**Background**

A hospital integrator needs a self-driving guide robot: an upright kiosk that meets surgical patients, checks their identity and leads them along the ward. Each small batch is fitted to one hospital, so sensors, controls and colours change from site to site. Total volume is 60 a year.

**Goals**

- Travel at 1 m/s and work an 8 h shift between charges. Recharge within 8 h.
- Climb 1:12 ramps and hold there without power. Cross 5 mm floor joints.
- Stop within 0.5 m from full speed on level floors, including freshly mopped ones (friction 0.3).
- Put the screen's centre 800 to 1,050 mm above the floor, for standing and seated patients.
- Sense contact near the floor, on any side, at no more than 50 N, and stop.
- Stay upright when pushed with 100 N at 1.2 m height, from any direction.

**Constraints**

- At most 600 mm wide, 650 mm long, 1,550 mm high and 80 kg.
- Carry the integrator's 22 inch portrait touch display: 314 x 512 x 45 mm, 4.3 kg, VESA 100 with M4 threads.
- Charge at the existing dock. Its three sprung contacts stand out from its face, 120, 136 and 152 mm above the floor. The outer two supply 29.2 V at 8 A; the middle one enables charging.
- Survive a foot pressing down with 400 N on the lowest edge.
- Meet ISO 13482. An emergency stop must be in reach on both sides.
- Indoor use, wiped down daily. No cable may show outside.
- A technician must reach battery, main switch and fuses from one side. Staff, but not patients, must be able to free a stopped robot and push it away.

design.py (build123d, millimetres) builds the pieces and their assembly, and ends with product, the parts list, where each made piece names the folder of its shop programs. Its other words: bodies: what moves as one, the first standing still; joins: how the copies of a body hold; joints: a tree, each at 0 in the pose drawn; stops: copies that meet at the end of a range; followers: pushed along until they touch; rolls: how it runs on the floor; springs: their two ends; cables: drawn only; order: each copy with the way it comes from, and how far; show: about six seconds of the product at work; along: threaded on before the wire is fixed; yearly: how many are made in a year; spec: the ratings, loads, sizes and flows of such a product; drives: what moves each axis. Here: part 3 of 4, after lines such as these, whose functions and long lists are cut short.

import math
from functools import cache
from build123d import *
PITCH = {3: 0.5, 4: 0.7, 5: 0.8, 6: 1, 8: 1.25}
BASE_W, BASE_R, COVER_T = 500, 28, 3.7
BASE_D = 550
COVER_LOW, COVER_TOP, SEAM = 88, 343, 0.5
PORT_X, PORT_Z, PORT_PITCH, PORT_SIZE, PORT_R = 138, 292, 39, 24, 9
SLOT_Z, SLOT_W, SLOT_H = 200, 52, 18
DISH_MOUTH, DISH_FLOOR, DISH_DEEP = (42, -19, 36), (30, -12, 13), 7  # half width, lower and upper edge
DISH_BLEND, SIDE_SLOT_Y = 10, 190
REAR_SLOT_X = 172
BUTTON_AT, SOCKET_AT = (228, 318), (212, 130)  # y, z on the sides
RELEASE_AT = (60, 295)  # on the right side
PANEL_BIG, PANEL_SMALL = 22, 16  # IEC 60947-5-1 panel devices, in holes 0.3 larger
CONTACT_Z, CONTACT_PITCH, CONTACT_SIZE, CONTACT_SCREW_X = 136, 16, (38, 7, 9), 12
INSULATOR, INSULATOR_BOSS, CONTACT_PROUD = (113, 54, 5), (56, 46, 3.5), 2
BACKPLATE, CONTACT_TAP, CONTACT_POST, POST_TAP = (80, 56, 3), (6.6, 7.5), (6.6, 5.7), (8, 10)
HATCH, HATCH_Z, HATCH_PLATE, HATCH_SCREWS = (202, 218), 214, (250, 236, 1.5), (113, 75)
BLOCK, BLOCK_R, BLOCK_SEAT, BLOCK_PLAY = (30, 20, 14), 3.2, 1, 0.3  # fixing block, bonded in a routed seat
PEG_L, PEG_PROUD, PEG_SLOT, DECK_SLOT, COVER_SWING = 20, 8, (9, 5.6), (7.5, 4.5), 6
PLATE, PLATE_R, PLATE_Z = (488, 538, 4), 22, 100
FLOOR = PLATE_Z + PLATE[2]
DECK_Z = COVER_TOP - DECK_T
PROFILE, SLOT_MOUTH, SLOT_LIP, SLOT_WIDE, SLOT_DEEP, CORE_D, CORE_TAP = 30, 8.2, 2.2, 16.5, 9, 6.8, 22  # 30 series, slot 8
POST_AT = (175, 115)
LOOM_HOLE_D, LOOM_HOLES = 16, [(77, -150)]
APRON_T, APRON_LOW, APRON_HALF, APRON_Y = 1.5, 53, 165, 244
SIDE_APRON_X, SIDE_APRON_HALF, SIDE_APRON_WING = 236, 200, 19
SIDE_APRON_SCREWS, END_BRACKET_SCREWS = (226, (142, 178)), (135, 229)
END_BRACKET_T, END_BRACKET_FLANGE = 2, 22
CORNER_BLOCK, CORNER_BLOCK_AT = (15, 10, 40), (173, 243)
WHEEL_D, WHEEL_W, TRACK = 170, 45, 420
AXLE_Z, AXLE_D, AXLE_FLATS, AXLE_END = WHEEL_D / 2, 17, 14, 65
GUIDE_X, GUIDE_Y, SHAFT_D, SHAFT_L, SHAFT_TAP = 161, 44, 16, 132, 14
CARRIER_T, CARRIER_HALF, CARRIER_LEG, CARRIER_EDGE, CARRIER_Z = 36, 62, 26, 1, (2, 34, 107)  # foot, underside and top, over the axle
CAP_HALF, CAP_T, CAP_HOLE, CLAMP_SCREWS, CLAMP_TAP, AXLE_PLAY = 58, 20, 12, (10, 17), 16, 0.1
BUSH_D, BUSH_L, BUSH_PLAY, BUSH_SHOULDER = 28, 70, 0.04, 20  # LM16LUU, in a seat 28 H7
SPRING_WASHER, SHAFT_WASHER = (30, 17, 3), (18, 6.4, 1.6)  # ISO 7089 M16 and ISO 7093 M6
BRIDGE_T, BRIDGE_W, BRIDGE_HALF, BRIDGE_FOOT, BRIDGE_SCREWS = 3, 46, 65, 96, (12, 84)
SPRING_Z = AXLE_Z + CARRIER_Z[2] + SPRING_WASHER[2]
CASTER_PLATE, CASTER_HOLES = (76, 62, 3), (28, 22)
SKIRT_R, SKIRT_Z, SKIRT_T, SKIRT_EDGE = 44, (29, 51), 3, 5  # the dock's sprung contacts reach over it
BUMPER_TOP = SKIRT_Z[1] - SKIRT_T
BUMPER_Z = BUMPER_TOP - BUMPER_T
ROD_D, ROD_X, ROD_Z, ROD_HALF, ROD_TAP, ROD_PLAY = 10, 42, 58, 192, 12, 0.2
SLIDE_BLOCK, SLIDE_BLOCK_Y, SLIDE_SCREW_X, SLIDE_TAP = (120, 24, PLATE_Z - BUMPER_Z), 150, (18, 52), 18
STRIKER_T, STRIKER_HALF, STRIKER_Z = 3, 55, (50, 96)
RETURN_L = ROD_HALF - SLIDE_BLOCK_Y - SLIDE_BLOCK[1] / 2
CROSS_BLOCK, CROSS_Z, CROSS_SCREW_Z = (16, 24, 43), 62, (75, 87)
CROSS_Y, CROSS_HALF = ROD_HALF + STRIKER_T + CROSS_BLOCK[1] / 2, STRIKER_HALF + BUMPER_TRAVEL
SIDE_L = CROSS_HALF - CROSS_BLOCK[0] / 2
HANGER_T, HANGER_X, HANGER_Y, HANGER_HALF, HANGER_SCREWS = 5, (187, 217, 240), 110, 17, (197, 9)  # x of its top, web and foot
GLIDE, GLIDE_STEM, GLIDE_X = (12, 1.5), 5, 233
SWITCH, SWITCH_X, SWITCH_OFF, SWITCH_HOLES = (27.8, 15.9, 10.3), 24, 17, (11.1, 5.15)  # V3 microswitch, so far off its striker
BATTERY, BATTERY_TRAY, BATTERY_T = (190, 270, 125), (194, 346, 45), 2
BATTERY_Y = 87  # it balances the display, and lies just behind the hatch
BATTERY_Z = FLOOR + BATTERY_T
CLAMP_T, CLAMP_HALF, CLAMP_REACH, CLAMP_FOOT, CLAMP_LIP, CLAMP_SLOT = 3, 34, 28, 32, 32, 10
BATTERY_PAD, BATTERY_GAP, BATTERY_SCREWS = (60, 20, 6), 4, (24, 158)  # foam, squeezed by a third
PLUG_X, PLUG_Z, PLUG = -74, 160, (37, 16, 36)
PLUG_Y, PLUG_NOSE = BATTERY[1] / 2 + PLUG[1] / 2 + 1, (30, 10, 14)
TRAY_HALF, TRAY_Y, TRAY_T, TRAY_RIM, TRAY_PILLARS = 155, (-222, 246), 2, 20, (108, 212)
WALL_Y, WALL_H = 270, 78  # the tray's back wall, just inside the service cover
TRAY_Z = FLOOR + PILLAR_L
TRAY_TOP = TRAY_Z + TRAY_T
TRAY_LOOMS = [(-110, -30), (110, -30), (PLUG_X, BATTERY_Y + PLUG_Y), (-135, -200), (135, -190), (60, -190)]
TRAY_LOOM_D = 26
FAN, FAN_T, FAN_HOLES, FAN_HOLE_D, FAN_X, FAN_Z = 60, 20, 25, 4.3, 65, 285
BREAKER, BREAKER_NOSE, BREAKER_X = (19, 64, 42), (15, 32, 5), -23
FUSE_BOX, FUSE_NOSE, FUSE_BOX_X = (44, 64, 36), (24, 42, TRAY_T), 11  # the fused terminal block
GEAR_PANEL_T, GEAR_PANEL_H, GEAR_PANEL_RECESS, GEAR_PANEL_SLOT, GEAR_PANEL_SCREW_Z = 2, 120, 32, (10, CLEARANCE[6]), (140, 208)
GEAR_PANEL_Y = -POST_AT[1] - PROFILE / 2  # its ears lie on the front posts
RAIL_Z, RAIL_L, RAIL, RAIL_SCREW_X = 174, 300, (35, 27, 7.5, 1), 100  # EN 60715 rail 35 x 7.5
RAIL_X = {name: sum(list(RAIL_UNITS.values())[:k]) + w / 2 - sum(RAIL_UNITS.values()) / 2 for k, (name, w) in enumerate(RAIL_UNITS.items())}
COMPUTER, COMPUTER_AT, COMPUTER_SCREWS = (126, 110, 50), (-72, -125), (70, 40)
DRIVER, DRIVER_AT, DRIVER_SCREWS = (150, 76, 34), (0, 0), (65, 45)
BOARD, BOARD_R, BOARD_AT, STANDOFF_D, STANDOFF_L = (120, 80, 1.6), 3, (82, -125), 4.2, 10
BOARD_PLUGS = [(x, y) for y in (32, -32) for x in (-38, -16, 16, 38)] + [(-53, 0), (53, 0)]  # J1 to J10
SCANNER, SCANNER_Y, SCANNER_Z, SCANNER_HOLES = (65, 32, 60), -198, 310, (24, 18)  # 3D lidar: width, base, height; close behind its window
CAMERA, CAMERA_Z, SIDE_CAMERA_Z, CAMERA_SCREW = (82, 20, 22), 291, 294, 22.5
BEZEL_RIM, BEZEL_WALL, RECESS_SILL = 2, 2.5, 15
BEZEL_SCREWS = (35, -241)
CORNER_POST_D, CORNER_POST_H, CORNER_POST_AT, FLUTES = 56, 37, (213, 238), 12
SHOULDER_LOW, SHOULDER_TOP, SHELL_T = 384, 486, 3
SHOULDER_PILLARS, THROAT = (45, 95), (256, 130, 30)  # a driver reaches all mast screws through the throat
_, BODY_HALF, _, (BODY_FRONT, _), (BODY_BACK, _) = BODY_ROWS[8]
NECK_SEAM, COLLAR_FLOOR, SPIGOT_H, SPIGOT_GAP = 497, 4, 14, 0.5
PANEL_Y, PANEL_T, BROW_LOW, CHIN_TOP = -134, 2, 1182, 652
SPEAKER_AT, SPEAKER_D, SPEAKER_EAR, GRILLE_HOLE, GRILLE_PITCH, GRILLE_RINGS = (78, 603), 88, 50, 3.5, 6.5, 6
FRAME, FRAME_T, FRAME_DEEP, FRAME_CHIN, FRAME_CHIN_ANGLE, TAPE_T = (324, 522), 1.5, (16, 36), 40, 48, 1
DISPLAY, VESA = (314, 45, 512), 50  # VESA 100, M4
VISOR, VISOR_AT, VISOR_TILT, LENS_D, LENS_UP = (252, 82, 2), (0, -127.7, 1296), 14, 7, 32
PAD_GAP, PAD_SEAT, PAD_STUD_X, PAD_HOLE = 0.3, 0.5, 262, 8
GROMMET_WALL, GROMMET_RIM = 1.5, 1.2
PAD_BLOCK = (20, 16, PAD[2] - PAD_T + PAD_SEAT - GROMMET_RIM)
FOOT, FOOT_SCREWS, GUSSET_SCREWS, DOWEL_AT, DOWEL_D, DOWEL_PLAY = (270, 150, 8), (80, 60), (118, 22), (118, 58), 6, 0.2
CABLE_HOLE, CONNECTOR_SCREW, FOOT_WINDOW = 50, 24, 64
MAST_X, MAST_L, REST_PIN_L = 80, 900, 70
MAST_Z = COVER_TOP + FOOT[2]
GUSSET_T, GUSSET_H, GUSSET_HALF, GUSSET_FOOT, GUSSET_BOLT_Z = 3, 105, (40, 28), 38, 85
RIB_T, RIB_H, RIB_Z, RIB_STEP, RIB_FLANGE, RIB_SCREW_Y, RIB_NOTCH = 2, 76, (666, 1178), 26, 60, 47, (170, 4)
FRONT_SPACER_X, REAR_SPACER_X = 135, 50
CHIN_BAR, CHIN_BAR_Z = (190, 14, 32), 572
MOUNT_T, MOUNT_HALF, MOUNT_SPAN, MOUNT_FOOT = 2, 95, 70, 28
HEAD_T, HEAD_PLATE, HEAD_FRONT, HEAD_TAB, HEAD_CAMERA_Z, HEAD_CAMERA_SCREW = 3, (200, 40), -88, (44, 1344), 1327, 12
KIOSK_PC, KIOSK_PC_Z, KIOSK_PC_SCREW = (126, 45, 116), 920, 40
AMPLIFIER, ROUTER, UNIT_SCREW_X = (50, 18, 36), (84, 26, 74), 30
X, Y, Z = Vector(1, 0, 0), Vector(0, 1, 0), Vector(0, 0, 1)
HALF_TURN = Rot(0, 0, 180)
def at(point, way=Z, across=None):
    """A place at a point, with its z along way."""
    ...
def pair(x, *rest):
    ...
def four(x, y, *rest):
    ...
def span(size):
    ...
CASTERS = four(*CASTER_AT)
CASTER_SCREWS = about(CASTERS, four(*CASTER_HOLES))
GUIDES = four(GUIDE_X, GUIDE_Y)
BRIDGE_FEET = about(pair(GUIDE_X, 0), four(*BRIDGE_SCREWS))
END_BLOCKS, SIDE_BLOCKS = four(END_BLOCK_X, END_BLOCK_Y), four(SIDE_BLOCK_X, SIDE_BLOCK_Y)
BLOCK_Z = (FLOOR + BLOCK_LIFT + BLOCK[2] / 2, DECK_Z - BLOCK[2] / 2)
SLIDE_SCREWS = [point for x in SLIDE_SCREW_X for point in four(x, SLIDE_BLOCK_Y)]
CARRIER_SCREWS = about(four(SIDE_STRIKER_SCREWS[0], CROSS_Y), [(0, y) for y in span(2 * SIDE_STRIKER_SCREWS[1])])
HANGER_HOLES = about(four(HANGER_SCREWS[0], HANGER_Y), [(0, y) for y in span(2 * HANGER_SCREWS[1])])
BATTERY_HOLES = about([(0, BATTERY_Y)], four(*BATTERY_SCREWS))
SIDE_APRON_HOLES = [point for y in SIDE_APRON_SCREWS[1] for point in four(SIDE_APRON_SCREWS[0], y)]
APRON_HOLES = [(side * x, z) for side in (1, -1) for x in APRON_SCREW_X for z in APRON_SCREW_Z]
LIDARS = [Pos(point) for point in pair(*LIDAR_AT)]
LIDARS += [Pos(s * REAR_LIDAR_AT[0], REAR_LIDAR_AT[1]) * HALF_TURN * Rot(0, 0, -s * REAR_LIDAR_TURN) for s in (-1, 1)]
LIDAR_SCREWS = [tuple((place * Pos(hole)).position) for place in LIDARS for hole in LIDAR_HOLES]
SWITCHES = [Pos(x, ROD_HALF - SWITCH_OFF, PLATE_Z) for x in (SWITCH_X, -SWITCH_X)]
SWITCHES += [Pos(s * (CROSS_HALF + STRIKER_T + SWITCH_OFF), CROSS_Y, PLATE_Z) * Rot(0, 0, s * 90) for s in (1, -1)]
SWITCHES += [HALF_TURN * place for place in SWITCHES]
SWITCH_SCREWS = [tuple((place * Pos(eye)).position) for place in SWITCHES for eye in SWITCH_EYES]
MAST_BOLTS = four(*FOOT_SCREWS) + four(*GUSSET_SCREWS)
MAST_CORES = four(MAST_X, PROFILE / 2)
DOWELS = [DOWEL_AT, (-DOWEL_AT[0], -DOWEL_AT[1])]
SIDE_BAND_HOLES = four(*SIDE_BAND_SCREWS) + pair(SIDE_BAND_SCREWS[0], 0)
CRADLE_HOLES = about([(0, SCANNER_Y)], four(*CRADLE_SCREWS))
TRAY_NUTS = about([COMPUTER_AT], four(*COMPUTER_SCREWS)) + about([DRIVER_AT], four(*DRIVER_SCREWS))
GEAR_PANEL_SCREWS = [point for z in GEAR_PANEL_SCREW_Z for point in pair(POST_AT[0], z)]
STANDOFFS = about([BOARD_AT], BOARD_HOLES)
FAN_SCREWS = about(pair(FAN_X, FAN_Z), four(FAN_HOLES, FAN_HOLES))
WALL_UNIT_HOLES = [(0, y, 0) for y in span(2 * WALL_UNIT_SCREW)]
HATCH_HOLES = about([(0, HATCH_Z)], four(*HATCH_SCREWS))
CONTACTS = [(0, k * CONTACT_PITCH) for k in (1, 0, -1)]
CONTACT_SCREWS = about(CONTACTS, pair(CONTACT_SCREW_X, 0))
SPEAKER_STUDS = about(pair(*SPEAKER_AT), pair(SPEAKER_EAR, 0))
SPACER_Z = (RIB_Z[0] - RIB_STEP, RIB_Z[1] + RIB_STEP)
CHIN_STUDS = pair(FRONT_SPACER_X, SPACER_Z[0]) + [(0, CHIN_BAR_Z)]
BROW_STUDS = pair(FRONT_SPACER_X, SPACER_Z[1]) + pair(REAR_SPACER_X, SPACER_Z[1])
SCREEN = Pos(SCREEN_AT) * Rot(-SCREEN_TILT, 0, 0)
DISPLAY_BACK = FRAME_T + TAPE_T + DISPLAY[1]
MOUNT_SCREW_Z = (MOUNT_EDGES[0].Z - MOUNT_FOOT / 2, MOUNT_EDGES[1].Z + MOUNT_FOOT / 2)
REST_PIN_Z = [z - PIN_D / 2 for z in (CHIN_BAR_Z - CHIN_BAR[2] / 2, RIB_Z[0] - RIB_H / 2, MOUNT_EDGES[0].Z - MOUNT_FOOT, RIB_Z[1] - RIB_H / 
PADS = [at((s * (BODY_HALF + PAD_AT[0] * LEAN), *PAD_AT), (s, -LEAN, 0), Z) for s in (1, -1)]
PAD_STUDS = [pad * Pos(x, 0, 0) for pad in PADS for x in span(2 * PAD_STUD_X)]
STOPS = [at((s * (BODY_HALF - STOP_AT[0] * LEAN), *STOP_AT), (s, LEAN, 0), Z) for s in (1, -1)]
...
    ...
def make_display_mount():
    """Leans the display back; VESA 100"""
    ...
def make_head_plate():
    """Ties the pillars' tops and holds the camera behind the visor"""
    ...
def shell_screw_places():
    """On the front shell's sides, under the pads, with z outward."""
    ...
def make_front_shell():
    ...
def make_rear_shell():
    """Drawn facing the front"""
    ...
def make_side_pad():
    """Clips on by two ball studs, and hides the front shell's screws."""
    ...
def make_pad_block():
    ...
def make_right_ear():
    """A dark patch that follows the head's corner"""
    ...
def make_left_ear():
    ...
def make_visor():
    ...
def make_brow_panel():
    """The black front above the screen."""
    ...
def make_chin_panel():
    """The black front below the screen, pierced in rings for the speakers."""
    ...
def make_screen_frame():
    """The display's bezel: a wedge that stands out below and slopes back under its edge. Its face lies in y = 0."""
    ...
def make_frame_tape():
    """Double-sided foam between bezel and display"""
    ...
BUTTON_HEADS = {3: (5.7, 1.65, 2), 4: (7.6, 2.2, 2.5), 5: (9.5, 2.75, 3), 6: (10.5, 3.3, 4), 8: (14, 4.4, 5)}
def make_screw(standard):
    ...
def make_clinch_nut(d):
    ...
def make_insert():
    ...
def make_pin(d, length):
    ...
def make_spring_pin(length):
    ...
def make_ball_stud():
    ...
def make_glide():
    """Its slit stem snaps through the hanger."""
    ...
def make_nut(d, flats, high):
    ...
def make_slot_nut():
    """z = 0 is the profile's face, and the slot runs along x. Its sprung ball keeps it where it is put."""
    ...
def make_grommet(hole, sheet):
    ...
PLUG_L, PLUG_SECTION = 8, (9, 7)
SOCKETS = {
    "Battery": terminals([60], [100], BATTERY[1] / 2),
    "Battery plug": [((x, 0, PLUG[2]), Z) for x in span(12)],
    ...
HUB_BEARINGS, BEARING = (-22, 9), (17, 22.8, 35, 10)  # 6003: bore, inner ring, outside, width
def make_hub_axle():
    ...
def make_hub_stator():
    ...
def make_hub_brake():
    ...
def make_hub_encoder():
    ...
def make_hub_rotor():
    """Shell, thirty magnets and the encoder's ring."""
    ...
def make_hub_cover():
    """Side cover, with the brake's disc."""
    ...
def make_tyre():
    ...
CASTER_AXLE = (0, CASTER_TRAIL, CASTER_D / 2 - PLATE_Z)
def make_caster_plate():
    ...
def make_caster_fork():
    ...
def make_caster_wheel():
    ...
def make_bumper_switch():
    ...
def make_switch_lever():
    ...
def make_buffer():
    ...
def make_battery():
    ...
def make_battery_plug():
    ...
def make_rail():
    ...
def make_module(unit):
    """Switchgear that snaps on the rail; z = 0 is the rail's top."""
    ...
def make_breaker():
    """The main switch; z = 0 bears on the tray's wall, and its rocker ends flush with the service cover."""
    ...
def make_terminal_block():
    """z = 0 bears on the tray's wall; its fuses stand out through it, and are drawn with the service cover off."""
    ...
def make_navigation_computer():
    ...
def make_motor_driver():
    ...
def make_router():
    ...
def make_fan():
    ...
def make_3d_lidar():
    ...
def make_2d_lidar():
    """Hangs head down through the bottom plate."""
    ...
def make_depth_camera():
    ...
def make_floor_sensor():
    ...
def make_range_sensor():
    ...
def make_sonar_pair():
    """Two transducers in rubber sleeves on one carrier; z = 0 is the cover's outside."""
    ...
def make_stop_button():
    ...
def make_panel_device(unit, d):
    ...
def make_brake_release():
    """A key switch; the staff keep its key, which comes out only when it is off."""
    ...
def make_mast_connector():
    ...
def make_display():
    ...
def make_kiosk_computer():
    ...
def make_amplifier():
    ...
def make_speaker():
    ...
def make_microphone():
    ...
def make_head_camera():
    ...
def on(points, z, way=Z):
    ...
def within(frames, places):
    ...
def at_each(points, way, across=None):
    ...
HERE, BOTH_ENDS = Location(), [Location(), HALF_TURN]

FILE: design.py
FRONT, REAR = Pos(0, -BASE_D / 2, 0), HALF_TURN * Pos(0, -BASE_D / 2, 0)
RIGHT, LEFT = (Rot(0, 0, turn) * Pos(0, -BASE_W / 2, 0) for turn in (90, -90))
HUBS = [at((s * TRACK / 2, 0, AXLE_Z), X * s, Y) for s in (1, -1)]
CARRIERS = on(pair(GUIDE_X, 0), AXLE_Z)
CASTER_TOPS = on(CASTERS, PLATE_Z)
PORTS = [side * at((x, COVER_T, PORT_Z), Y, -X) for side, x in (
    (FRONT, PORT_X), (FRONT, -PORT_X), (RIGHT, -SIDE_SLOT_Y), (LEFT, SIDE_SLOT_Y), (REAR, REAR_SLOT_X), (REAR, -REAR_SLOT_X))]
CAMERAS = within([FRONT], camera_places())
CONTACT_FACE = FRONT * at((0, 0, CONTACT_Z), -Y, X)
VISOR_PLACE = Pos(VISOR_AT) * Rot(90 - VISOR_TILT, 0, 0)
PANEL = at((0, PANEL_Y, 0), -Y, X)
FRONT_RIBS = [at((0, -PROFILE, z), way, across) for z, way, across in ((RIB_Z[0], Z, -X), (RIB_Z[1], -Z, X))]
REAR_RIBS = within([HALF_TURN], FRONT_RIBS)
HEAD_Z = MAST_Z + MAST_L


def on_sides(point):
    """The places of a panel device on the right and the left cover."""
    return [side * at((hand * point[0], 0, point[1]), -Y, Z) for side, hand in ((RIGHT, 1), (LEFT, -1))]


def behind_panel(places):
    return within(places, [at((0, 0, -COVER_T), -Z)])


def quarters(y, z):
    """Four places, right and left at y and then at -y; those on the left are turned half round."""
    return [Pos(0, side, z) * turn for side in (y, -y) for turn in BOTH_ENDS]


# Each block's z points at its peg or screw, from the face that is away from it
LOWER_BLOCKS, UPPER_BLOCKS = ([at(Vector(x, y, z) - way * (BLOCK[2] / 2), way, across) for points, across in ((END_BLOCKS, X), (SIDE_BLOCKS, Y)) for x, y in points]
                              for z, way in zip(BLOCK_Z, (-Z, Z)))
HATCH_BLOCKS = [REAR * at((x, COVER_T + BLOCK[2], z), -Y, Z) for x, z in HATCH_HOLES]
PAD_BLOCKS = within(PAD_STUDS, [at((0, 0, GROMMET_RIM + PAD_BLOCK[2]), -Z, X)])
CLAMP_PLACE, STOP_PLACE = (Pos(0, BATTERY_Y, BATTERY_Z) * turn * Pos(0, BATTERY[1] / 2 + BATTERY_GAP, 0) for turn in (HALF_TURN, HERE))
BREAKER_PLACE, FUSE_BOX_PLACE = (at((x, WALL_Y - TRAY_T, FAN_Z), Y, -X) for x in (BREAKER_X, FUSE_BOX_X))
RAIL_PLACE = at((0, GEAR_PANEL_Y + GEAR_PANEL_RECESS - GEAR_PANEL_T, RAIL_Z), -Y, X)
# Faces of the mast and the front posts where a slot nut sits, with z outward
FRONT_SLOTS = [at((x, -PROFILE, z), -Y, Z) for z in sorted((CHIN_BAR_Z, *RIB_Z, *MOUNT_SCREW_Z)) for x in span(2 * MAST_X)]
REAR_SLOTS = [at((x, PROFILE, z), Y, Z) for z in sorted(RIB_Z + (KIOSK_PC_Z - KIOSK_PC_SCREW, KIOSK_PC_Z + KIOSK_PC_SCREW)) for x in span(2 * MAST_X)]
SIDE_SLOTS = [at((s * (MAST_X + PROFILE / 2), y, MAST_Z + GUSSET_BOLT_Z), X * s, Z) for s in (1, -1) for y in span(PROFILE)]
POST_SLOTS = [at((x, GEAR_PANEL_Y, z), -Y, Z) for x, z in GEAR_PANEL_SCREWS]
FRONT_SPACERS = CHIN_STUDS + BROW_STUDS
REAR_SPACERS = [(x, z) for z in SPACER_Z for x in span(2 * REAR_SPACER_X)]

SHOULDER_POSTS = four(*SHOULDER_PILLARS)


def raised(places, by):
    return within(places, [Pos(0, 0, by)])


PLACES = {
    "Bottom plate": [Pos(0, 0, PLATE_Z)],
    "Frame post": on(four(*POST_AT), FLOOR),
    "Deck": [Pos(0, 0, DECK_Z)],
    "Pillar": on(four(*TRAY_PILLARS), FLOOR) + on(SHOULDER_POSTS, COVER_TOP),
    "End bracket": within(BOTH_ENDS, [Pos(0, APRON_Y, PLATE_Z)]),
    "Apron nut": within(BOTH_ENDS, [at((x, APRON_Y - END_BRACKET_T, z), -Y) for x, z in APRON_HOLES]),
    "End apron": within(BOTH_ENDS, [at((0, APRON_Y, APRON_LOW), Y, -X)]),
    "Side apron": within(BOTH_ENDS, [Pos(SIDE_APRON_X, 0, PLATE_Z)]),
    "Corner block": on(four(*CORNER_BLOCK_AT), PLATE_Z, -Z),
    "Caster plate": CASTER_TOPS, "Caster fork": CASTER_TOPS,
    "Caster wheel": within(CASTER_TOPS, [at(CASTER_AXLE, X)]),
    "Caster nut": on(CASTER_SCREWS, FLOOR),
    "Guide shaft": on(GUIDES, FLOOR),
    "Stop ring": on(GUIDES, FLOOR), "Bump ring": on(GUIDES, PLATE_Z, -Z),
    "Wheel carrier": CARRIERS, "Clamp cap": CARRIERS,
    "Guide bush": on(GUIDES, AXLE_Z + CARRIER_Z[2] - BUSH_L),
    "Spring washer": on(GUIDES, AXLE_Z + CARRIER_Z[2]), "Shaft washer": on(GUIDES, PLATE_Z, -Z),
    "Wheel spring": on(GUIDES, SPRING_Z),
    "Bridge": on(pair(GUIDE_X, 0), FLOOR),
    **dict.fromkeys(("Hub axle", "Hub stator", "Hub brake", "Hub encoder", "Hub rotor", "Hub cover", "Tyre"), HUBS),
    **dict.fromkeys(("Hub bearing inner", "Hub bearing outer"), within(HUBS, [Pos(0, 0, z) for z in HUB_BEARINGS])),
    "Skirt": [Pos(0, 0, SKIRT_Z[0])],
    "Bumper carrier": [Pos(0, 0, BUMPER_Z)],
    "Striker": within(BOTH_ENDS, [Pos(0, ROD_HALF, 0)]),
    "Cross block": within(BOTH_ENDS, [Pos(0, ROD_HALF + STRIKER_T, 0)]),
    "Cross rod": [at((-CROSS_HALF, y, CROSS_Z), X) for y in (CROSS_Y, -CROSS_Y)],
    "Side spring": within(quarters(CROSS_Y, CROSS_Z), [at((CROSS_HALF - SIDE_L, 0, 0), X)]),
    "Side striker": within(quarters(CROSS_Y, BUMPER_TOP), [Pos(CROSS_HALF, 0, 0)]),
    "Striker nut": on(CARRIER_SCREWS, BUMPER_TOP + STRIKER_T),
    "Hanger": quarters(HANGER_Y, 0), "Glide": on(four(GLIDE_X, HANGER_Y), BUMPER_Z - GLIDE[1]),
    "Bumper rod": at_each(pair(ROD_X, -ROD_HALF, ROD_Z), Y),
    "Slide block": within(BOTH_ENDS, [Pos(0, SLIDE_BLOCK_Y, PLATE_Z)]),
    "Return spring": within(BOTH_ENDS, at_each(pair(ROD_X, ROD_HALF - RETURN_L, ROD_Z), Y)),
    "Buffer": within(BOTH_ENDS, [at((0, ROD_HALF - RETURN_L, ROD_Z), Y)]),
    "Bumper switch": SWITCHES, "Switch lever": SWITCHES,
    "Battery tray": [Pos(0, BATTERY_Y, FLOOR)],
    "Battery clamp": [CLAMP_PLACE], "Battery stop": [STOP_PLACE],
    "Battery pad": [CLAMP_PLACE * at((0, BATTERY_PAD[1] / 2 - CLAMP_REACH, BATTERY[2] + BATTERY_GAP), -Z, X),
                    *within([CLAMP_PLACE, STOP_PLACE], [at((0, 0, CLAMP_LIP - BATTERY_PAD[1] / 2), -Y, X)])],
    "Battery": [Pos(0, BATTERY_Y, BATTERY_Z)],
    "Battery plug": [Pos(PLUG_X, BATTERY_Y + PLUG_Y, PLUG_Z)],
    "Electronics tray": [Pos(0, 0, TRAY_Z)],
    "Tray nut": on(TRAY_NUTS, TRAY_Z, -Z),
    "Tray grommet": on(TRAY_LOOMS, TRAY_Z),
    "Plate grommet": on(LOOM_HOLES, PLATE_Z),
    "Standoff": on(STANDOFFS, TRAY_Z),
    "Interface board": [Pos(*BOARD_AT, TRAY_Z + STANDOFF_L)],
    "Switchgear panel": [Pos(0, GEAR_PANEL_Y, FLOOR)],
    "Rail": [RAIL_PLACE], "Rail nut": within([RAIL_PLACE], on(pair(RAIL_SCREW_X, 0), -GEAR_PANEL_T, -Z)),
    **{name: [RAIL_PLACE * Pos(x, 0, RAIL[2])] for name, x in RAIL_X.items() if "ontactor" not in name},
    "Contactor": [RAIL_PLACE * Pos(x, 0, RAIL[2]) for name, x in RAIL_X.items() if "ontactor" in name],
    "Navigation computer": [Pos(*COMPUTER_AT, TRAY_TOP)],
    "Motor driver": [Pos(*DRIVER_AT, TRAY_TOP)],
    "Fan": at_each(pair(FAN_X, WALL_Y - TRAY_T, FAN_Z), -Y, X), "Breaker": [BREAKER_PLACE], "Terminal block": [FUSE_BOX_PLACE],
    **dict.fromkeys(("Lidar cradle", "3D lidar"), [Pos(0, SCANNER_Y, SCANNER_Z)]),
    "2D lidar": within([Pos(0, 0, FLOOR)], LIDARS),
    "Front cover": [FRONT], "Rear cover": [REAR], "Left cover": [LEFT], "Right cover": [RIGHT],
    "Cover block": LOWER_BLOCKS + UPPER_BLOCKS + HATCH_BLOCKS,
    "Cover peg": raised(LOWER_BLOCKS, BLOCK[2] + PEG_PROUD - PEG_L), "Block insert": raised(UPPER_BLOCKS + HATCH_BLOCKS, BLOCK[2]),
    "Service cover": [REAR * at((0, 0, HATCH_Z), -Y, X)],
    "Port housing": PORTS,
    "Floor sensor": within(PORTS, [PORT_SEAT]),
    "Range sensor": [side * at((x, DISH_DEEP + COVER_T, SLOT_Z), Y, -X) for side, half in ((FRONT, PORT_X), (REAR, REAR_SLOT_X), (RIGHT, SIDE_SLOT_Y), (LEFT, SIDE_SLOT_Y)) for x in (half, -half)],
    "Sonar pair": within([FRONT, REAR], sonar_places()),
    "Stop button": STOPS, "Push button": on_sides(BUTTON_AT),
    "Brake release": on_sides(RELEASE_AT)[:1], "Charge socket": on_sides(SOCKET_AT)[1:],
    "Panel nut": within(STOPS, [at((0, 0, -SHELL_T), -Z)]) + behind_panel(on_sides(RELEASE_AT)[:1] + on_sides(SOCKET_AT)[1:]), "Button nut": behind_panel(on_sides(BUTTON_AT)),
    "Camera bezel": [FRONT], "Depth camera": CAMERAS,
    "Bezel insert": on(pair(*BEZEL_SCREWS), DECK_Z),
    "Contact plate": [CONTACT_FACE],
    "Contact strip": within([CONTACT_FACE], on(CONTACTS, INSULATOR[2] + CONTACT_PROUD - CONTACT_SIZE[2])),
    "Contact backplate": raised([CONTACT_FACE], -COVER_T - BACKPLATE[2]),
    "Corner post": [Pos(x, y, COVER_TOP) * Rot(0, 0, 180 * (x < 0)) for x, y in four(*CORNER_POST_AT)],
    "Post insert": on(four(*CORNER_POST_AT), COVER_TOP, -Z),
    "Band window": within(BOTH_ENDS, [at((0, -CORNER_POST_AT[1], COVER_TOP), -Y, X)]),
    "Side band": within(BOTH_ENDS, [Pos(0, 0, COVER_TOP)]),
    "Shoulder": [HERE], "Collar": [Pos(0, 0, SHOULDER_TOP)],
    "Microphone": [Pos(0, MICROPHONE_Y, NECK_SEAM - 1.5)],
    "Mast nut": on(MAST_BOLTS, DECK_Z, -Z),
    "Dowel": on(DOWELS, DECK_Z),
    "Mast foot": [Pos(0, 0, COVER_TOP)], "Mast connector": [Pos(0, 0, COVER_TOP)],
    "Mast pillar": on(pair(MAST_X, 0), MAST_Z),
    "Gusset": within(BOTH_ENDS, [Pos(MAST_X + PROFILE / 2, 0, MAST_Z)]),
    "Slot nut": SIDE_SLOTS + FRONT_SLOTS + REAR_SLOTS + POST_SLOTS,
    "Rest pin": [at(point, Y) for z in REST_PIN_Z for point in pair(MAST_X, -REST_PIN_L / 2, z)],
    "Rib nut": within(shell_screw_places(), [at((0, 0, -SHELL_T - RIB_T), -Z)]),
    "Rib": FRONT_RIBS + REAR_RIBS, "Chin bar": [Pos(0, -PROFILE, CHIN_BAR_Z)],
    "Spacer": [at((x, -PROFILE - RIB_T, z), -Y) for x, z in FRONT_SPACERS] + [at((x, PROFILE + RIB_T, z), Y) for x, z in REAR_SPACERS],
    "Display mount": [HERE], "Head plate": [Pos(0, 0, HEAD_Z)],
    "Display": [SCREEN * Pos(0, FRAME_T + TAPE_T, 0)],
    "Screen frame": [SCREEN], "Frame tape": [SCREEN * at((0, FRAME_T, 0), Y, X)],
    "Kiosk computer": [Pos(0, PROFILE, KIOSK_PC_Z)],
    "Amplifier": [Pos(0, PROFILE + RIB_T, RIB_Z[0])], "Router": [Pos(0, PROFILE + RIB_T, RIB_Z[1])],
    "Head camera": [at((0, HEAD_FRONT, HEAD_CAMERA_Z), -Y, X)],
    "Brow panel": [PANEL], "Chin panel": [PANEL],
    "Panel stud": [at((x, PANEL_Y - PANEL_T, z), Y) for x, z in FRONT_SPACERS],
    "Speaker stud": [at((x, PANEL_Y - PANEL_T, z), Y) for x, z in SPEAKER_STUDS],
    "Speaker nut": [at((x, PANEL_Y + 3, z), Y) for x, z in SPEAKER_STUDS],
    "Speaker": [at((x, PANEL_Y, z), Y, X) for x, z in pair(*SPEAKER_AT)],
    "Front shell": [HERE], "Rear shell": [HALF_TURN], "Visor": [VISOR_PLACE], "Left ear": [HERE], "Right ear": [HERE],
    "Side pad": PADS, "Pad block": PAD_BLOCKS, **dict.fromkeys(("Pad insert", "Pad stud"), raised(PAD_BLOCKS, PAD_BLOCK[2])),
    "Pad grommet": raised(PAD_STUDS, -SHELL_T),
}

# Screws by their use: the standard part, and the place of each head. Those that go into metal have a locking patch.
SCREWS = {
    "Caster screw": ("ISO7380 M6x12", on(CASTER_SCREWS, PLATE_Z - CASTER_PLATE[2], -Z)),
    "Profile screw": ("ISO7380 M8x20", on(four(*POST_AT), PLATE_Z, -Z) + on(four(*POST_AT), COVER_TOP) + on(MAST_CORES, HEAD_Z + HEAD_T)),
    "Pillar screw": ("ISO7380 M5x12", on(four(*TRAY_PILLARS), PLATE_Z, -Z) + on(four(*TRAY_PILLARS), TRAY_TOP) + on(SHOULDER_POSTS, DECK_Z, -Z)),
    "Collar screw": ("ISO7380 M5x16", on(SHOULDER_POSTS, SHOULDER_TOP + COLLAR_FLOOR)),
    "Shaft screw": ("ISO7380 M6x12", on(GUIDES, PLATE_Z - SHAFT_WASHER[2], -Z) + on(GUIDES, FLOOR + SHAFT_L + BRIDGE_T)),
    "Bridge screw": ("ISO4762 M4x8", on(BRIDGE_FEET, FLOOR + BRIDGE_T)),
    "Clamp screw": ("ISO4762 M6x35", within(CARRIERS, on(four(*CLAMP_SCREWS), -CAP_T, -Z))),  # 5 N m
    "Apron screw": ("ISO7380 M3x6", within(BOTH_ENDS, [at((x, APRON_Y + APRON_T, z), Y) for x, z in APRON_HOLES])),
    "Bracket screw": ("ISO7380 M4x6", on(SIDE_APRON_HOLES, PLATE_Z - APRON_T, -Z) + on(four(*END_BRACKET_SCREWS), PLATE_Z - END_BRACKET_T, -Z) + on(SIDE_BAND_HOLES, COVER_TOP + APRON_T)),
    "Corner screw": ("ISO7380 M4x45", on(four(*CORNER_BLOCK_AT), PLATE_Z - CORNER_BLOCK[2], -Z)),
    "Lidar screw": ("ISO7380 M3x8", on(LIDAR_SCREWS, PLATE_Z, -Z) + within(PLACES["3D lidar"], on(four(*SCANNER_HOLES), -END_BRACKET_T, -Z))),
    "Switch screw": ("ISO7380 M3x14", on(SWITCH_SCREWS, PLATE_Z - SWITCH[2], -Z)),
    "Rod screw": ("ISO7380 M4x12", within(BOTH_ENDS, at_each(pair(ROD_X, ROD_HALF + STRIKER_T, ROD_Z), Y))
                  + within(quarters(CROSS_Y, CROSS_Z), [at((CROSS_HALF + STRIKER_T, 0, 0), X)])),
    "Cross screw": ("ISO7380 M4x30", within(PLACES["Cross block"], [at((0, CROSS_BLOCK[1], z), Y) for z in CROSS_SCREW_Z])),
    "Slide screw": ("ISO10642 M4x20", on(SLIDE_SCREWS, FLOOR)),
    "Carrier screw": ("ISO7380 M5x16", on(CARRIER_SCREWS, BUMPER_Z, -Z)),
    "Hanger screw": ("ISO7380 M5x10", on(HANGER_HOLES, PLATE_Z - HANGER_T, -Z)),
    "Battery screw": ("ISO7380 M4x10", on(BATTERY_HOLES, BATTERY_Z + CLAMP_T)),
    "Cover screw": ("ISO7380 M4x10", on(END_BLOCKS + SIDE_BLOCKS, COVER_TOP)),
    "Deck screw": ("ISO10642 M4x10", on(pair(*BEZEL_SCREWS), COVER_TOP)),
    "Hatch screw": ("ISO7380 M4x10", [REAR * at((x, -HATCH_PLATE[2], z), -Y) for x, z in HATCH_HOLES]),
    "Post screw": ("ISO7380 M4x10", on(four(*CORNER_POST_AT), DECK_Z, -Z)),
    "Cradle screw": ("ISO7380 M4x8", on(CRADLE_HOLES, DECK_Z - END_BRACKET_T, -Z)),
    "Tray screw": ("ISO7380 M4x8", on(TRAY_NUTS, TRAY_TOP + 2)),
    "Rail screw": ("ISO7380 M4x8", within([RAIL_PLACE], on(pair(RAIL_SCREW_X, 0), RAIL[3]))),
    "Fan screw": ("TAPPING 4.8x13", [at((x, WALL_Y, z), Y) for x, z in FAN_SCREWS]),
    "Breaker screw": ("ISO7380 M3x8", within([BREAKER_PLACE, FUSE_BOX_PLACE], on(WALL_UNIT_HOLES, TRAY_T))),
    "Board screw": ("ISO7380 M3x6", on(STANDOFFS, TRAY_Z + STANDOFF_L + BOARD[2])),
    "Camera screw": ("ISO7380 M3x6", within(CAMERAS, on(pair(CAMERA_SCREW, 0), -CAMERA[2] - BEZEL_WALL, -Z))),
    "Sensor screw": ("TAPPING 2.9x9.5", raised(PLACES["Floor sensor"], 2)),
    "Contact screw": ("ISO7380 M3x10", within([CONTACT_FACE], on(CONTACT_SCREWS, -COVER_T - BACKPLATE[2], -Z))),
    "Lug screw": ("ISO7380 M3x6", within(PLACES["Contact strip"], [at((0, 0, -CONTACT_POST[1]), -Z)])),
    "Foot screw": ("ISO10642 M8x25", on(MAST_CORES, COVER_TOP, -Z)),
    "Mast screw": ("ISO4762 M6x20", on(four(*FOOT_SCREWS), MAST_Z) + on(four(*GUSSET_SCREWS), MAST_Z + GUSSET_T)),
    "Slot screw": ("ISO7380 M6x10", raised(SIDE_SLOTS, GUSSET_T) + raised(FRONT_SLOTS + REAR_SLOTS, RIB_T) + raised(POST_SLOTS, GEAR_PANEL_T)),
    "Unit screw": ("ISO7380 M3x8", on(four(CONNECTOR_SCREW, CONNECTOR_SCREW), COVER_TOP + 3) + at_each(pair(UNIT_SCREW_X, PROFILE, RIB_Z[0]), -Y)
                   + at_each(pair(HEAD_CAMERA_SCREW, HEAD_FRONT + HEAD_T, HEAD_CAMERA_Z), Y) + at_each(pair(UNIT_SCREW_X, PROFILE, RIB_Z[1]), -Y)),
    "Spacer screw": ("ISO7380 M5x12", [at((x, -PROFILE, z), Y) for x, z in FRONT_SPACERS] + [at((x, y, z), way) for y, way in ((PROFILE, -Y), (BODY_BACK, Y)) for x, z in REAR_SPACERS]),
    "Display screw": ("ISO7380 M4x10", within([SCREEN], [at((x, DISPLAY_BACK + MOUNT_T, z), Y) for x, z in four(VESA, VESA)])),
    "Shell screw": ("ISO7380 M4x10", shell_screw_places()),
}
PLACES.update({name: places for name, (_, places) in SCREWS.items()})


def copies(name, piece):
    return [place * piece for place in PLACES[name]]


def screws(name):
    return copies(name, make_screw(SCREWS[name][0]))


def spot(copy):
    name, _, number = copy.rpartition("-")
    return PLACES[name][int(number) - 1]


# ---------------------------------------------------------------- cables
PLUS, MINUS, EARTH = (5, "red rubber"), (5, "black rubber"), (3, "green rubber")  # 6 mm2, 6 mm2, braid
SUPPLY, CHARGE, SIGNAL = (4.5, "orange rubber"), (3, "red rubber"), (4, "grey rubber")  # 2 x 1 mm2, 1.5 mm2, 4 x 0.25 mm2
SAFETY, DATA, MOTOR_LEAD = (4, "yellow rubber"), (4, "blue rubber"), (7, "black rubber")  # 8 x 0.14 mm2, USB or Ethernet, 3 x 2.5 mm2 and 10 x 0.14 mm2
VIDEO = (5, "black rubber")  # HDMI
BEND = 3.1  # a bend's radius over the cable's diameter


def socket(end):
    """Where a cable leaves "Unit-copy:socket" or the lug under a screw, and which way."""
    copy, _, k = end.partition(":")
    unit = copy.rpartition("-")[0]
    if unit in SCREWS:
        place = spot(copy) * Pos(0, 0, BUTTON_HEADS[int(SCREWS[unit][0].split("M")[1][0])][1])
    elif unit == "Interface board":
        place = spot(copy) * Pos(*BOARD_PLUGS[int(k) - 1], BOARD[2])
    else:
        place = spot(copy) * at(*SOCKETS[unit][int(k) - 1]) * Pos(0, 0, PLUG_L)
    return place.position, Plane(place).z_dir


def leaving(end, r):
    """The socket's point, and a corner in front of it if it stands at a slant."""
    point, way = socket(end)
    return [point] if max(map(abs, way)) > 0.99 else [point, point + way * r]


def lead(start, end, kind, route):
    """A cable tied down along the axes: "y65" runs on to y = 65, a bare "y" until it is abreast of its end."""
    d, finish = kind
    corners, last = leaving(start, BEND * d), leaving(end, BEND * d)
    for leg in route.split():
        point, k = list(corners[-1]), "xyz".index(leg[0])
        point[k] = float(leg[1:]) if leg[1:] else tuple(last[-1])[k]
        corners.append(Vector(point))
    corners += reversed(last)
    ways = [(b - a).normalized() for a, b in zip(corners, corners[1:])]
    through = [(corners[0], ways[0])]
    for corner, before, after in zip(corners[1:], ways, ways[1:]):
        reach = BEND * d * math.tan(math.radians(before.get_angle(after)) / 2)
        through += [(corner - before * reach, before), (corner + after * reach, after)]
    through.append((corners[-1], ways[-1]))
    apart = [b for a, b in zip(through, through[1:]) if (b[0] - a[0]).length > 0.5]
    return {"d": d, "finish": finish, "through": [["chassis", *station] for station in through[:1] + apart]}


def motor_lead(side, k):
    """Out of the hollow axle, up beside the battery in a slack loop, and through the tray to the driver."""
    (d, finish), inward = MOTOR_LEAD, -Plane(HUBS[k - 1]).z_dir
    start, (end, _), (x, y), r = HUBS[k - 1].position + inward * AXLE_END, socket(f"Motor driver-1:{k}"), TRAY_LOOMS[2 - k], 3 * d
    return {"d": d, "finish": finish, "through": [
        [f"{side} carrier", start, inward], [f"{side} carrier", start + (inward + Z) * r, Z], ["chassis", (x, 50, 162), Z], ["chassis", (x, y, TRAY_Z - 4), Z],
        ["chassis", (x, y, end.Z - r), Z], ["chassis", Vector(x, y, end.Z) + inward * r, inward], ["chassis", end, inward]]}


LEADS = [
    # Battery to driver
    lead("Battery plug-1:1", "Breaker-1:1", PLUS, "z"),
    lead("Battery plug-1:2", "Terminal block-1:10", MINUS, "z y200 x"),
    lead("Breaker-1:2", "Terminal block-1:2", PLUS, "y202 x"),
    lead("Terminal block-1:3", "Contactor-2:8", PLUS, "y85 x137 y-185 x170 z180 x z"),
    lead("Contactor-2:2", "Contactor-1:1", PLUS, "y-176 x"),
    lead("Contactor-1:7", "Motor driver-1:3", PLUS, "y-185 x130 z304 y x"),
    lead("Terminal block-1:11", "Motor driver-1:4", MINUS, "y190 x z304 y"),
    lead("Terminal block-1:12", "Pillar screw-9", EARTH, "y x"),
    lead("Contactor-1:3", "Precharge relay-1:2", CHARGE, "y-170 x"),
    lead("Precharge relay-1:3", "Contactor-1:5", CHARGE, "y-170 x"),
    # Fused 24 V, 19 V and 12 V
    lead("Terminal block-1:4", "Load relay-1:4", SUPPLY, "y180 z260 x-140 y-195 z x"),
    lead("Load relay-1:1", "Converter 12 V-1:1", SUPPLY, "y-175 z170 x z"),
    lead("Interface board-1:10", "Load relay-1:3", SIGNAL, "z268 x105 y-195 x65 z240 x z"),
    lead("Converter 12 V-1:2", "Converter 19 V-1:1", SUPPLY, "y-175 x"),
    lead("Terminal block-1:5", "Safety relay-1:12", SUPPLY, "y-185 x-50 y-245 z x"),
    lead("Terminal block-1:6", "Interface board-1:1", SUPPLY, "y90 x74 y60 x y"),
    lead("Terminal block-1:8", "Motor driver-1:9", SUPPLY, "y170 x z310 y"),
    lead("Converter 19 V-1:3", "Navigation computer-1:7", SUPPLY, "y-175 x-160 z300 x y-48 z"),
    lead("Converter 19 V-1:4", "Mast connector-1:1", SUPPLY, "y-175 z240 y-70 x-165 z285 y x"),
    lead("Converter 12 V-1:3", "Mast connector-1:2", SUPPLY, "y-185 z236 x60 z265 y-95 z300 x y"),
    lead("Converter 12 V-1:4", "3D lidar-1:1", SUPPLY, "y-185 x-160 z y-143 x"),
    # Charging
    lead("Terminal block-1:9", "Charge relay-1:4", SUPPLY, "y100 x y-185 z"),
    lead("Terminal block-1:7", "Charge socket-1:1", SUPPLY, "y180 x-185 y z"),
    lead("Charge relay-1:3", "Lug screw-1", CHARGE, "y-245 z x"),
    lead("Charge relay-1:2", "Lug screw-2", CHARGE, "y-235 z165 x z"),
    lead("Charge relay-1:1", "Lug screw-3", CHARGE, "y-240 z155 x20 z x"),
    lead("Interface board-1:6", "Battery-1:1", SIGNAL, "z285 y-226 z236 x120 y255 x z"),
    # Stop circuit
    lead("Safety relay-1:9", "Mast connector-1:8", SAFETY, "y-230 z265 y-195 x-145 y z305 x"),
    lead("Mast connector-1:9", "Stop button-1:1", SAFETY, "z730 x30 y x120 z"),
    lead("Stop button-1:2", "Stop button-2:1", SAFETY, "x110 z755 x-120 z"),
    lead("Safety relay-1:5", "Bumper switch-8:1", SAFETY, "y-230 z160 x z125 y-153 z60 y"),
    lead("Bumper switch-8:2", "Bumper switch-6:2", SAFETY, "z69 y x"),
    lead("Bumper switch-6:1", "Bumper switch-5:1", SAFETY, "z69 x"),
    lead("Bumper switch-5:2", "Bumper switch-7:1", SAFETY, "z69 x y"),
    lead("Bumper switch-7:2", "Bumper switch-4:2", SAFETY, "z69 y"),
    lead("Bumper switch-4:1", "Bumper switch-2:2", SAFETY, "z69 y x"),
    lead("Bumper switch-2:1", "Bumper switch-1:1", SAFETY, "z69 x"),
    lead("Bumper switch-1:2", "Bumper switch-3:2", SAFETY, "z69 x y"),
    lead("Bumper switch-3:1", "Safety relay-1:6", SAFETY, "z60 y-147 z118 x y-228 z"),
    lead("Safety relay-1:7", "2D lidar-1:2", SAFETY, "y-240 z160 x y-199 z"),
    lead("Safety relay-1:2", "2D lidar-2:2", SAFETY, "y-228 z y-199 x"),
    lead("Safety relay-1:1", "2D lidar-3:2", SAFETY, "y-250 x-155 z190 y-135 x-212 z225 y145 x z"),
    lead("Safety relay-1:8", "2D lidar-4:2", SAFETY, "y-228 x45 y-175 z190 x200 y-140 z225 y145 x z"),
    lead("Safety relay-1:13", "Motor driver-1:7", SAFETY, "y-230 z260 x y-130 z310 y"),
    lead("Safety relay-1:11", "Motor driver-1:8", SAFETY, "y-230 x-65 z335 y x"),
    lead("Safety relay-1:3", "Push button-2:1", SAFETY, "y-245 z160 x-115 z255 x-150 y z"),
    lead("Safety relay-1:4", "Precharge relay-1:1", SAFETY, "y-228 z110 x z"),
    lead("Precharge relay-1:4", "Contactor-1:6", SAFETY, "y-173 z240 x z"),
    lead("Contactor-1:4", "Contactor-2:4", SAFETY, "y-173 x"),
    lead("Interface board-1:3", "Safety relay-1:14", SIGNAL, "z275 y-220 x y-245 z"),
    # Driver, brakes, fans and standby button
    lead("Interface board-1:2", "Motor driver-1:5", DATA, "z305 x30 y x"),
    lead("Safety relay-1:15", "Brake release-1:1", SAFETY, "y-245 x137 z y"),
    lead("Safety relay-1:10", "Motor driver-1:6", SUPPLY, "y-230 x-100 z302 y x"),
    lead("Interface board-1:4", "Fan-1:2", SIGNAL, "z335.5 x145 y190 x120 y x"),
    lead("Fan-1:1", "Fan-2:2", SIGNAL, "z335.5 x"),
    lead("Interface board-1:5", "Push button-1:1", SIGNAL, "z285 y-130 x145 y80 x200 y z"),
    # Sensor buses
    lead("Interface board-1:7", "Floor sensor-2:1", SIGNAL, "z270 y-191 x z"),
    lead("Floor sensor-2:2", "Sonar pair-2:2", SIGNAL, "y-220 z250 x z"),
    lead("Sonar pair-2:1", "Floor sensor-4:1", SIGNAL, "x-195 z y"),
    lead("Floor sensor-4:2", "Range sensor-7:1", SIGNAL, "x-195 y z"),
    lead("Range sensor-7:2", "Range sensor-2:2", SIGNAL, "x"),
    lead("Range sensor-2:1", "Range sensor-1:2", SIGNAL, "y-231 z170 x z"),
    lead("Range sensor-1:1", "Range sensor-6:1", SIGNAL, "y"),
    lead("Range sensor-6:2", "Floor sensor-3:1", SIGNAL, "x195 z y"),
    lead("Floor sensor-3:2", "Sonar pair-1:1", SIGNAL, "x195 z y"),
    lead("Sonar pair-1:2", "Floor sensor-1:1", SIGNAL, "y-220 z245 x z"),
    lead("Interface board-1:8", "Range sensor-5:2", SIGNAL, "z335 x195 y130 z y"),
    lead("Range sensor-5:1", "Sonar pair-4:2", SIGNAL, "x195 z y"),
    lead("Sonar pair-4:1", "Range sensor-4:2", SIGNAL, "y220 z x"),

    lead("Range sensor-4:1", "Range sensor-3:2", SIGNAL, "y200 z241 x z"),
    lead("Range sensor-3:1", "Sonar pair-3:1", SIGNAL, "y220 z x"),
    lead("Sonar pair-3:2", "Range sensor-8:2", SIGNAL, "x-195 y z"),
    lead("Range sensor-8:1", "Floor sensor-5:1", SIGNAL, "x-165 y z"),
    lead("Floor sensor-5:2", "Floor sensor-6:1", SIGNAL, ""),
    # Navigation data
    lead("Navigation computer-1:3", "Depth camera-1:1", DATA, "y-205 x z"),
    lead("Navigation computer-1:6", "Depth camera-2:1", DATA, "y-205 z250 x y"),
    lead("Navigation computer-1:1", "Depth camera-3:1", DATA, "y-210 x-70 y x"),
    lead("Navigation computer-1:5", "2D lidar-1:1", DATA, "y-225 z305 y-199 x z"),
    lead("Navigation computer-1:4", "2D lidar-2:1", DATA, "y-210 x y-185 z"),
    lead("Navigation computer-1:10", "3D lidar-1:2", DATA, "y-45 z x"),
    lead("Navigation computer-1:9", "Interface board-1:9", DATA, "y-45 z300 y x"),
    lead("Navigation computer-1:8", "Mast connector-1:3", DATA, "y-45 x z295 y"),
    # Body
    lead("Mast connector-1:4", "Kiosk computer-1:2", SUPPLY, "z410 x-60 z835 y x"),
    lead("Mast connector-1:5", "Display-1:2", SUPPLY, "z410 x60 z x"),
    lead("Mast connector-1:7", "Router-1:2", SUPPLY, "z410 x-65 z1115 x y"),
    lead("Mast connector-1:6", "Router-1:3", DATA, "z410 x60 z1000 y x"),
    lead("Router-1:1", "Kiosk computer-1:6", DATA, "z1120 x-60 y20 z1005 y x"),
    lead("Kiosk computer-1:3", "Display-1:1", DATA, "z x"),
    lead("Kiosk computer-1:7", "Display-1:3", VIDEO, "z"),
    lead("Kiosk computer-1:8", "Head camera-1:1", DATA, "z1010 y-20 z1245 x z"),
    lead("Kiosk computer-1:4", "Microphone-1:1", SIGNAL, "z840 y-20 z547 y x"),
    lead("Kiosk computer-1:1", "Amplifier-1:3", DATA, "z840 y15 x y"),
    lead("Amplifier-1:2", "Speaker-1:1", SIGNAL, "z y-35 x"),
    lead("Amplifier-1:1", "Speaker-2:1", SIGNAL, "z y-35 x"),
    # Motors, with their brakes and encoders
    motor_lead("right", 1), motor_lead("left", 2),
]


if __name__ == "__main__":
    assembly = Compound(children=[
        *copies("Bottom plate", make_bottom_plate()),  # Bottom plate
        *copies("Frame post", make_frame_post()),  # Frame post
        *copies("Deck", make_deck()),  # Deck
        *copies("Pillar", make_pillar()),  # Pillar
        *copies("End bracket", make_end_bracket()),  # End bracket
        *copies("Apron nut", make_clinch_nut(3)),  # Apron nut
        *copies("End apron", make_end_apron()),  # End apron
        *copies("Side apron", make_side_apron()),  # Side apron
        *copies("Corner block", make_corner_block()),  # Corner block
        *copies("Caster plate", make_caster_plate()),  # Caster plate
        *copies("Caster fork", make_caster_fork()),  # Caster fork
        *copies("Caster wheel", make_caster_wheel()),  # Caster wheel
        *copies("Caster nut", make_clinch_nut(6)),  # Caster nut
        *copies("Guide shaft", make_guide_shaft()),  # Guide shaft
        *copies("Stop ring", make_stop_ring()),  # Stop ring
        *copies("Bump ring", make_bump_ring()),  # Bump ring
        *copies("Wheel carrier", make_wheel_carrier()),  # Wheel carrier
        *copies("Clamp cap", make_clamp_cap()),  # Clamp cap
        *copies("Guide bush", tube(BUSH_D, SHAFT_D + BUSH_PLAY, BUSH_L)),  # Guide bush
        *copies("Spring washer", tube(*SPRING_WASHER)),  # Spring washer
        *copies("Shaft washer", tube(*SHAFT_WASHER)),  # Shaft washer
        *copies("Wheel spring", make_wheel_spring()),  # Wheel spring
        *copies("Bridge", make_bridge()),  # Bridge
        *copies("Hub axle", make_hub_axle()),  # Hub axle
        *copies("Hub stator", make_hub_stator()),  # Hub stator
        *copies("Hub brake", make_hub_brake()),  # Hub brake
        *copies("Hub encoder", make_hub_encoder()),  # Hub encoder
        *copies("Hub rotor", make_hub_rotor()),  # Hub rotor
        *copies("Hub cover", make_hub_cover()),  # Hub cover
        *copies("Tyre", make_tyre()),  # Tyre
        *copies("Hub bearing inner", tube(BEARING[1], BEARING[0], BEARING[3])),  # Hub bearing inner
        *copies("Hub bearing outer", tube(BEARING[2], BEARING[1] + 0.1, BEARING[3])),  # Hub bearing outer
        *copies("Skirt", make_skirt()),  # Skirt
        *copies("Bumper carrier", make_bumper_carrier()),  # Bumper carrier
        *copies("Striker", make_striker()),  # Striker
        *copies("Cross block", make_cross_block()),  # Cross block
        *copies("Cross rod", make_cross_rod()),  # Cross rod
        *copies("Side spring", make_side_spring()),  # Side spring
        *copies("Side striker", make_side_striker()),  # Side striker
        *copies("Striker nut", make_clinch_nut(5)),  # Striker nut
        *copies("Hanger", make_hanger()),  # Hanger
        *copies("Glide", make_glide()),  # Glide
        *copies("Bumper rod", make_bumper_rod()),  # Bumper rod
        *copies("Slide block", make_slide_block()),  # Slide block
        *copies("Return spring", make_return_spring()),  # Return spring
        *copies("Buffer", make_buffer()),  # Buffer
        *copies("Bumper switch", make_bumper_switch()),  # Bumper switch
        *copies("Switch lever", make_switch_lever()),  # Switch lever
        *copies("Battery tray", make_battery_tray()),  # Battery tray
        *copies("Battery clamp", make_battery_clamp()),  # Battery clamp
        *copies("Battery stop", make_battery_stop()),  # Battery stop
        *copies("Battery pad", make_battery_pad()),  # Battery pad
        *copies("Battery", make_battery()),  # Battery
        *copies("Battery plug", make_battery_plug()),  # Battery plug
        *copies("Electronics tray", make_electronics_tray()),  # Electronics tray
        *copies("Tray nut", make_clinch_nut(4)),  # Tray nut
        *copies("Tray grommet", make_grommet(TRAY_LOOM_D, TRAY_T)),  # Tray grommet
        *copies("Plate grommet", make_grommet(LOOM_HOLE_D, PLATE[2])),  # Plate grommet
        *copies("Standoff", tube(STANDOFF_D, 3, STANDOFF_L)),  # Standoff
        *copies("Interface board", make_interface_board()),  # Interface board
        *copies("Switchgear panel", make_switchgear_panel()),  # Switchgear panel
        *copies("Rail nut", make_clinch_nut(4)),  # Rail nut
        *copies("Rail", make_rail()),  # Rail
        *copies("Breaker", make_breaker()),  # Breaker
        *copies("Load relay", make_module("Load relay")),  # Load relay
        *copies("Converter 19 V", make_module("Converter 19 V")),  # Converter 19 V
        *copies("Converter 12 V", make_module("Converter 12 V")),  # Converter 12 V
        *copies("Terminal block", make_terminal_block()),  # Terminal block
        *copies("Safety relay", make_module("Safety relay")),  # Safety relay
        *copies("Precharge relay", make_module("Precharge relay")),  # Precharge relay
        *copies("Charge relay", make_module("Charge relay")),  # Charge relay
        *copies("Contactor", make_module("Contactor")),  # Contactor
        *copies("Navigation computer", make_navigation_computer()),  # Navigation computer
        *copies("Motor driver", make_motor_driver()),  # Motor driver
        *copies("Fan", make_fan()),  # Fan
        *copies("Lidar cradle", make_lidar_cradle()),  # Lidar cradle
        *copies("3D lidar", make_3d_lidar()),  # 3D lidar
        *copies("2D lidar", make_2d_lidar()),  # 2D lidar
        *copies("Front cover", make_front_cover()),  # Front cover
        *copies("Rear cover", make_rear_cover()),  # Rear cover
        *copies("Left cover", make_left_cover()),  # Left cover
        *copies("Right cover", make_right_cover()),  # Right cover
        *copies("Cover block", make_cover_block()),  # Cover block
        *copies("Cover peg", make_spring_pin(PEG_L)),  # Cover peg
        *copies("Block insert", make_insert()),  # Block insert
        *copies("Service cover", make_service_cover()),  # Service cover
        *copies("Port housing", make_port_housing()),  # Port housing
        *copies("Floor sensor", make_floor_sensor()),  # Floor sensor
        *copies("Range sensor", make_range_sensor()),  # Range sensor
        *copies("Sonar pair", make_sonar_pair()),  # Sonar pair
        *copies("Stop button", make_stop_button()),  # Stop button
        *copies("Push button", make_panel_device("Push button", PANEL_SMALL)),  # Push button
        *copies("Brake release", make_brake_release()),  # Brake release
        *copies("Charge socket", make_panel_device("Charge socket", PANEL_BIG)),  # Charge socket
        *copies("Panel nut", make_nut(PANEL_BIG, 27, 4)),  # Panel nut
        *copies("Button nut", make_nut(PANEL_SMALL, 19, 3)),  # Button nut
        *copies("Camera bezel", make_camera_bezel()),  # Camera bezel
        *copies("Depth camera", make_depth_camera()),  # Depth camera
        *copies("Bezel insert", make_insert()),  # Bezel insert
        *copies("Contact plate", make_contact_plate()),  # Contact plate
        *copies("Contact strip", make_contact_strip()),  # Contact strip
        *copies("Contact backplate", make_contact_backplate()),  # Contact backplate
        *copies("Corner post", make_corner_post()),  # Corner post
        *copies("Post insert", make_insert()),  # Post insert
        *copies("Band window", make_band_window()),  # Band window
        *copies("Side band", make_side_band()),  # Side band
        *copies("Shoulder", make_shoulder()),  # Shoulder
        *copies("Collar", make_collar()),  # Collar
        *copies("Microphone", make_microphone()),  # Microphone
        *copies("Mast nut", make_clinch_nut(6)),  # Mast nut
        *copies("Dowel", make_pin(DOWEL_D, 12)),  # Dowel
        *copies("Mast foot", make_mast_foot()),  # Mast foot
        *copies("Mast connector", make_mast_connector()),  # Mast connector
        *copies("Mast pillar", make_mast_pillar()),  # Mast pillar
        *copies("Gusset", make_gusset()),  # Gusset
        *copies("Slot nut", make_slot_nut()),  # Slot nut
        *copies("Rest pin", make_spring_pin(REST_PIN_L)),  # Rest pin
        *copies("Rib", make_rib()),  # Rib
        *copies("Rib nut", make_clinch_nut(4)),  # Rib nut
        *copies("Chin bar", make_chin_bar()),  # Chin bar
        *copies("Spacer", make_spacer()),  # Spacer
        *copies("Display mount", make_display_mount()),  # Display mount
        *copies("Head plate", make_head_plate()),  # Head plate
        *copies("Display", make_display()),  # Display
        *copies("Screen frame", make_screen_frame()),  # Screen frame
        *copies("Frame tape", make_frame_tape()),  # Frame tape
        *copies("Kiosk computer", make_kiosk_computer()),  # Kiosk computer
        *copies("Amplifier", make_amplifier()),  # Amplifier
        *copies("Router", make_router()),  # Router
        *copies("Head camera", make_head_camera()),  # Head camera
        *copies("Brow panel", make_brow_panel()),  # Brow panel
        *copies("Chin panel", make_chin_panel()),  # Chin panel
        *copies("Panel stud", make_pin(5, 12)),  # Panel stud
        *copies("Speaker stud", make_pin(3, 10)),  # Speaker stud
        *copies("Speaker nut", make_nut(3, 5.5, 2.4)),  # Speaker nut
        *copies("Speaker", make_speaker()),  # Speaker
        *copies("Front shell", make_front_shell()),  # Front shell
        *copies("Rear shell", make_rear_shell()),  # Rear shell
        *copies("Visor", make_visor()),  # Visor
        *copies("Left ear", make_left_ear()),  # Left ear
        *copies("Right ear", make_right_ear()),  # Right ear
        *copies("Side pad", make_side_pad()),  # Side pad
        *copies("Pad block", make_pad_block()),  # Pad block
        *copies("Pad insert", make_insert()),  # Pad insert
        *copies("Pad stud", make_ball_stud()),  # Pad stud
        *copies("Pad grommet", make_grommet(PAD_HOLE, SHELL_T)),  # Pad grommet
        *screws("Caster screw"),  # Caster screw
        *screws("Profile screw"),  # Profile screw
        *screws("Pillar screw"),  # Pillar screw
        *screws("Collar screw"),  # Collar screw
        *screws("Shaft screw"),  # Shaft screw
        *screws("Bridge screw"),  # Bridge screw
        *screws("Clamp screw"),  # Clamp screw
        *screws("Apron screw"),  # Apron screw
        *screws("Bracket screw"),  # Bracket screw
        *screws("Corner screw"),  # Corner screw
        *screws("Lidar screw"),  # Lidar screw
        *screws("Switch screw"),  # Switch screw
        *screws("Rod screw"),  # Rod screw
        *screws("Cross screw"),  # Cross screw
        *screws("Slide screw"),  # Slide screw
        *screws("Carrier screw"),  # Carrier screw
        *screws("Hanger screw"),  # Hanger screw
        *screws("Battery screw"),  # Battery screw
        *screws("Cover screw"),  # Cover screw
        *screws("Deck screw"),  # Deck screw
        *screws("Hatch screw"),  # Hatch screw
        *screws("Post screw"),  # Post screw
        *screws("Cradle screw"),  # Cradle screw
        *screws("Tray screw"),  # Tray screw
        *screws("Rail screw"),  # Rail screw
        *screws("Fan screw"),  # Fan screw
        *screws("Breaker screw"),  # Breaker screw
        *screws("Board screw"),  # Board screw
        *screws("Camera screw"),  # Camera screw
        *screws("Sensor screw"),  # Sensor screw
        *screws("Contact screw"),  # Contact screw
        *screws("Lug screw"),  # Lug screw
        *screws("Foot screw"),  # Foot screw
        *screws("Mast screw"),  # Mast screw
        *screws("Slot screw"),  # Slot screw
        *screws("Unit screw"),  # Unit screw
        *screws("Spacer screw"),  # Spacer screw
        *screws("Display screw"),  # Display screw
        *screws("Shell screw"),  # Shell screw
    ])


# ---------------------------------------------------------------- the product
def some(name, *numbers):
    """Names of copies: those numbered, or all."""
    return [f"{name}-{k}" for k in numbers or range(1, len(PLACES[name]) + 1)]


def run(name, first, last):
    return some(name, *range(first, last + 1))


def put(names, way=Z, travel=300):
    return [{"put": names, "from": [round(v, 4) for v in way], "travel": travel}]


def fit(names, travel=40, sense=1):
    """Steps for screws and the like, each of which comes along its own axis."""
    ways = {}
    for name in names:
        ways.setdefault(tuple(round(v * sense, 4) + 0 for v in Plane(spot(name)).z_dir), []).append(name)
    return [step for way, alike in ways.items() for step in put(alike, way, travel)]


def group(name, first, steps, way=Z, travel=300):
    return [{"group": name, "steps": [{"put": first}, *steps]}, *put([f"@{name}"], way, travel)]


def made(material, finish, **more):
    return {"material": material, "finish": finish, **more}


def bought(name, finish, grams, material="steel", **more):
    return {"bought": name, "finish": finish, "grams": grams, "material": material, **more}


def threads(d, starts, way, depth, male=False, pitch=None):
    return [{"male": male, "d": d, "pitch": pitch or PITCH[d], "from": list(p), "to": list(Vector(p) + way * depth)} for p in starts]


def panel_thread(d, male=True):
    return threads(d, [(0, 0, 0)], -Z if male else Z, 14 if male else 4 if d == PANEL_BIG else 3, male, 1)


WHITE, BLACK, GREY = "white paint", "black paint", "light grey paint"
STEEL, SHEET, ALLOY, BENT_ALLOY, POM = "mild steel S235", "steel DC01", "aluminium 6061-T6", "aluminium 5052-H32", "acetal (POM)"
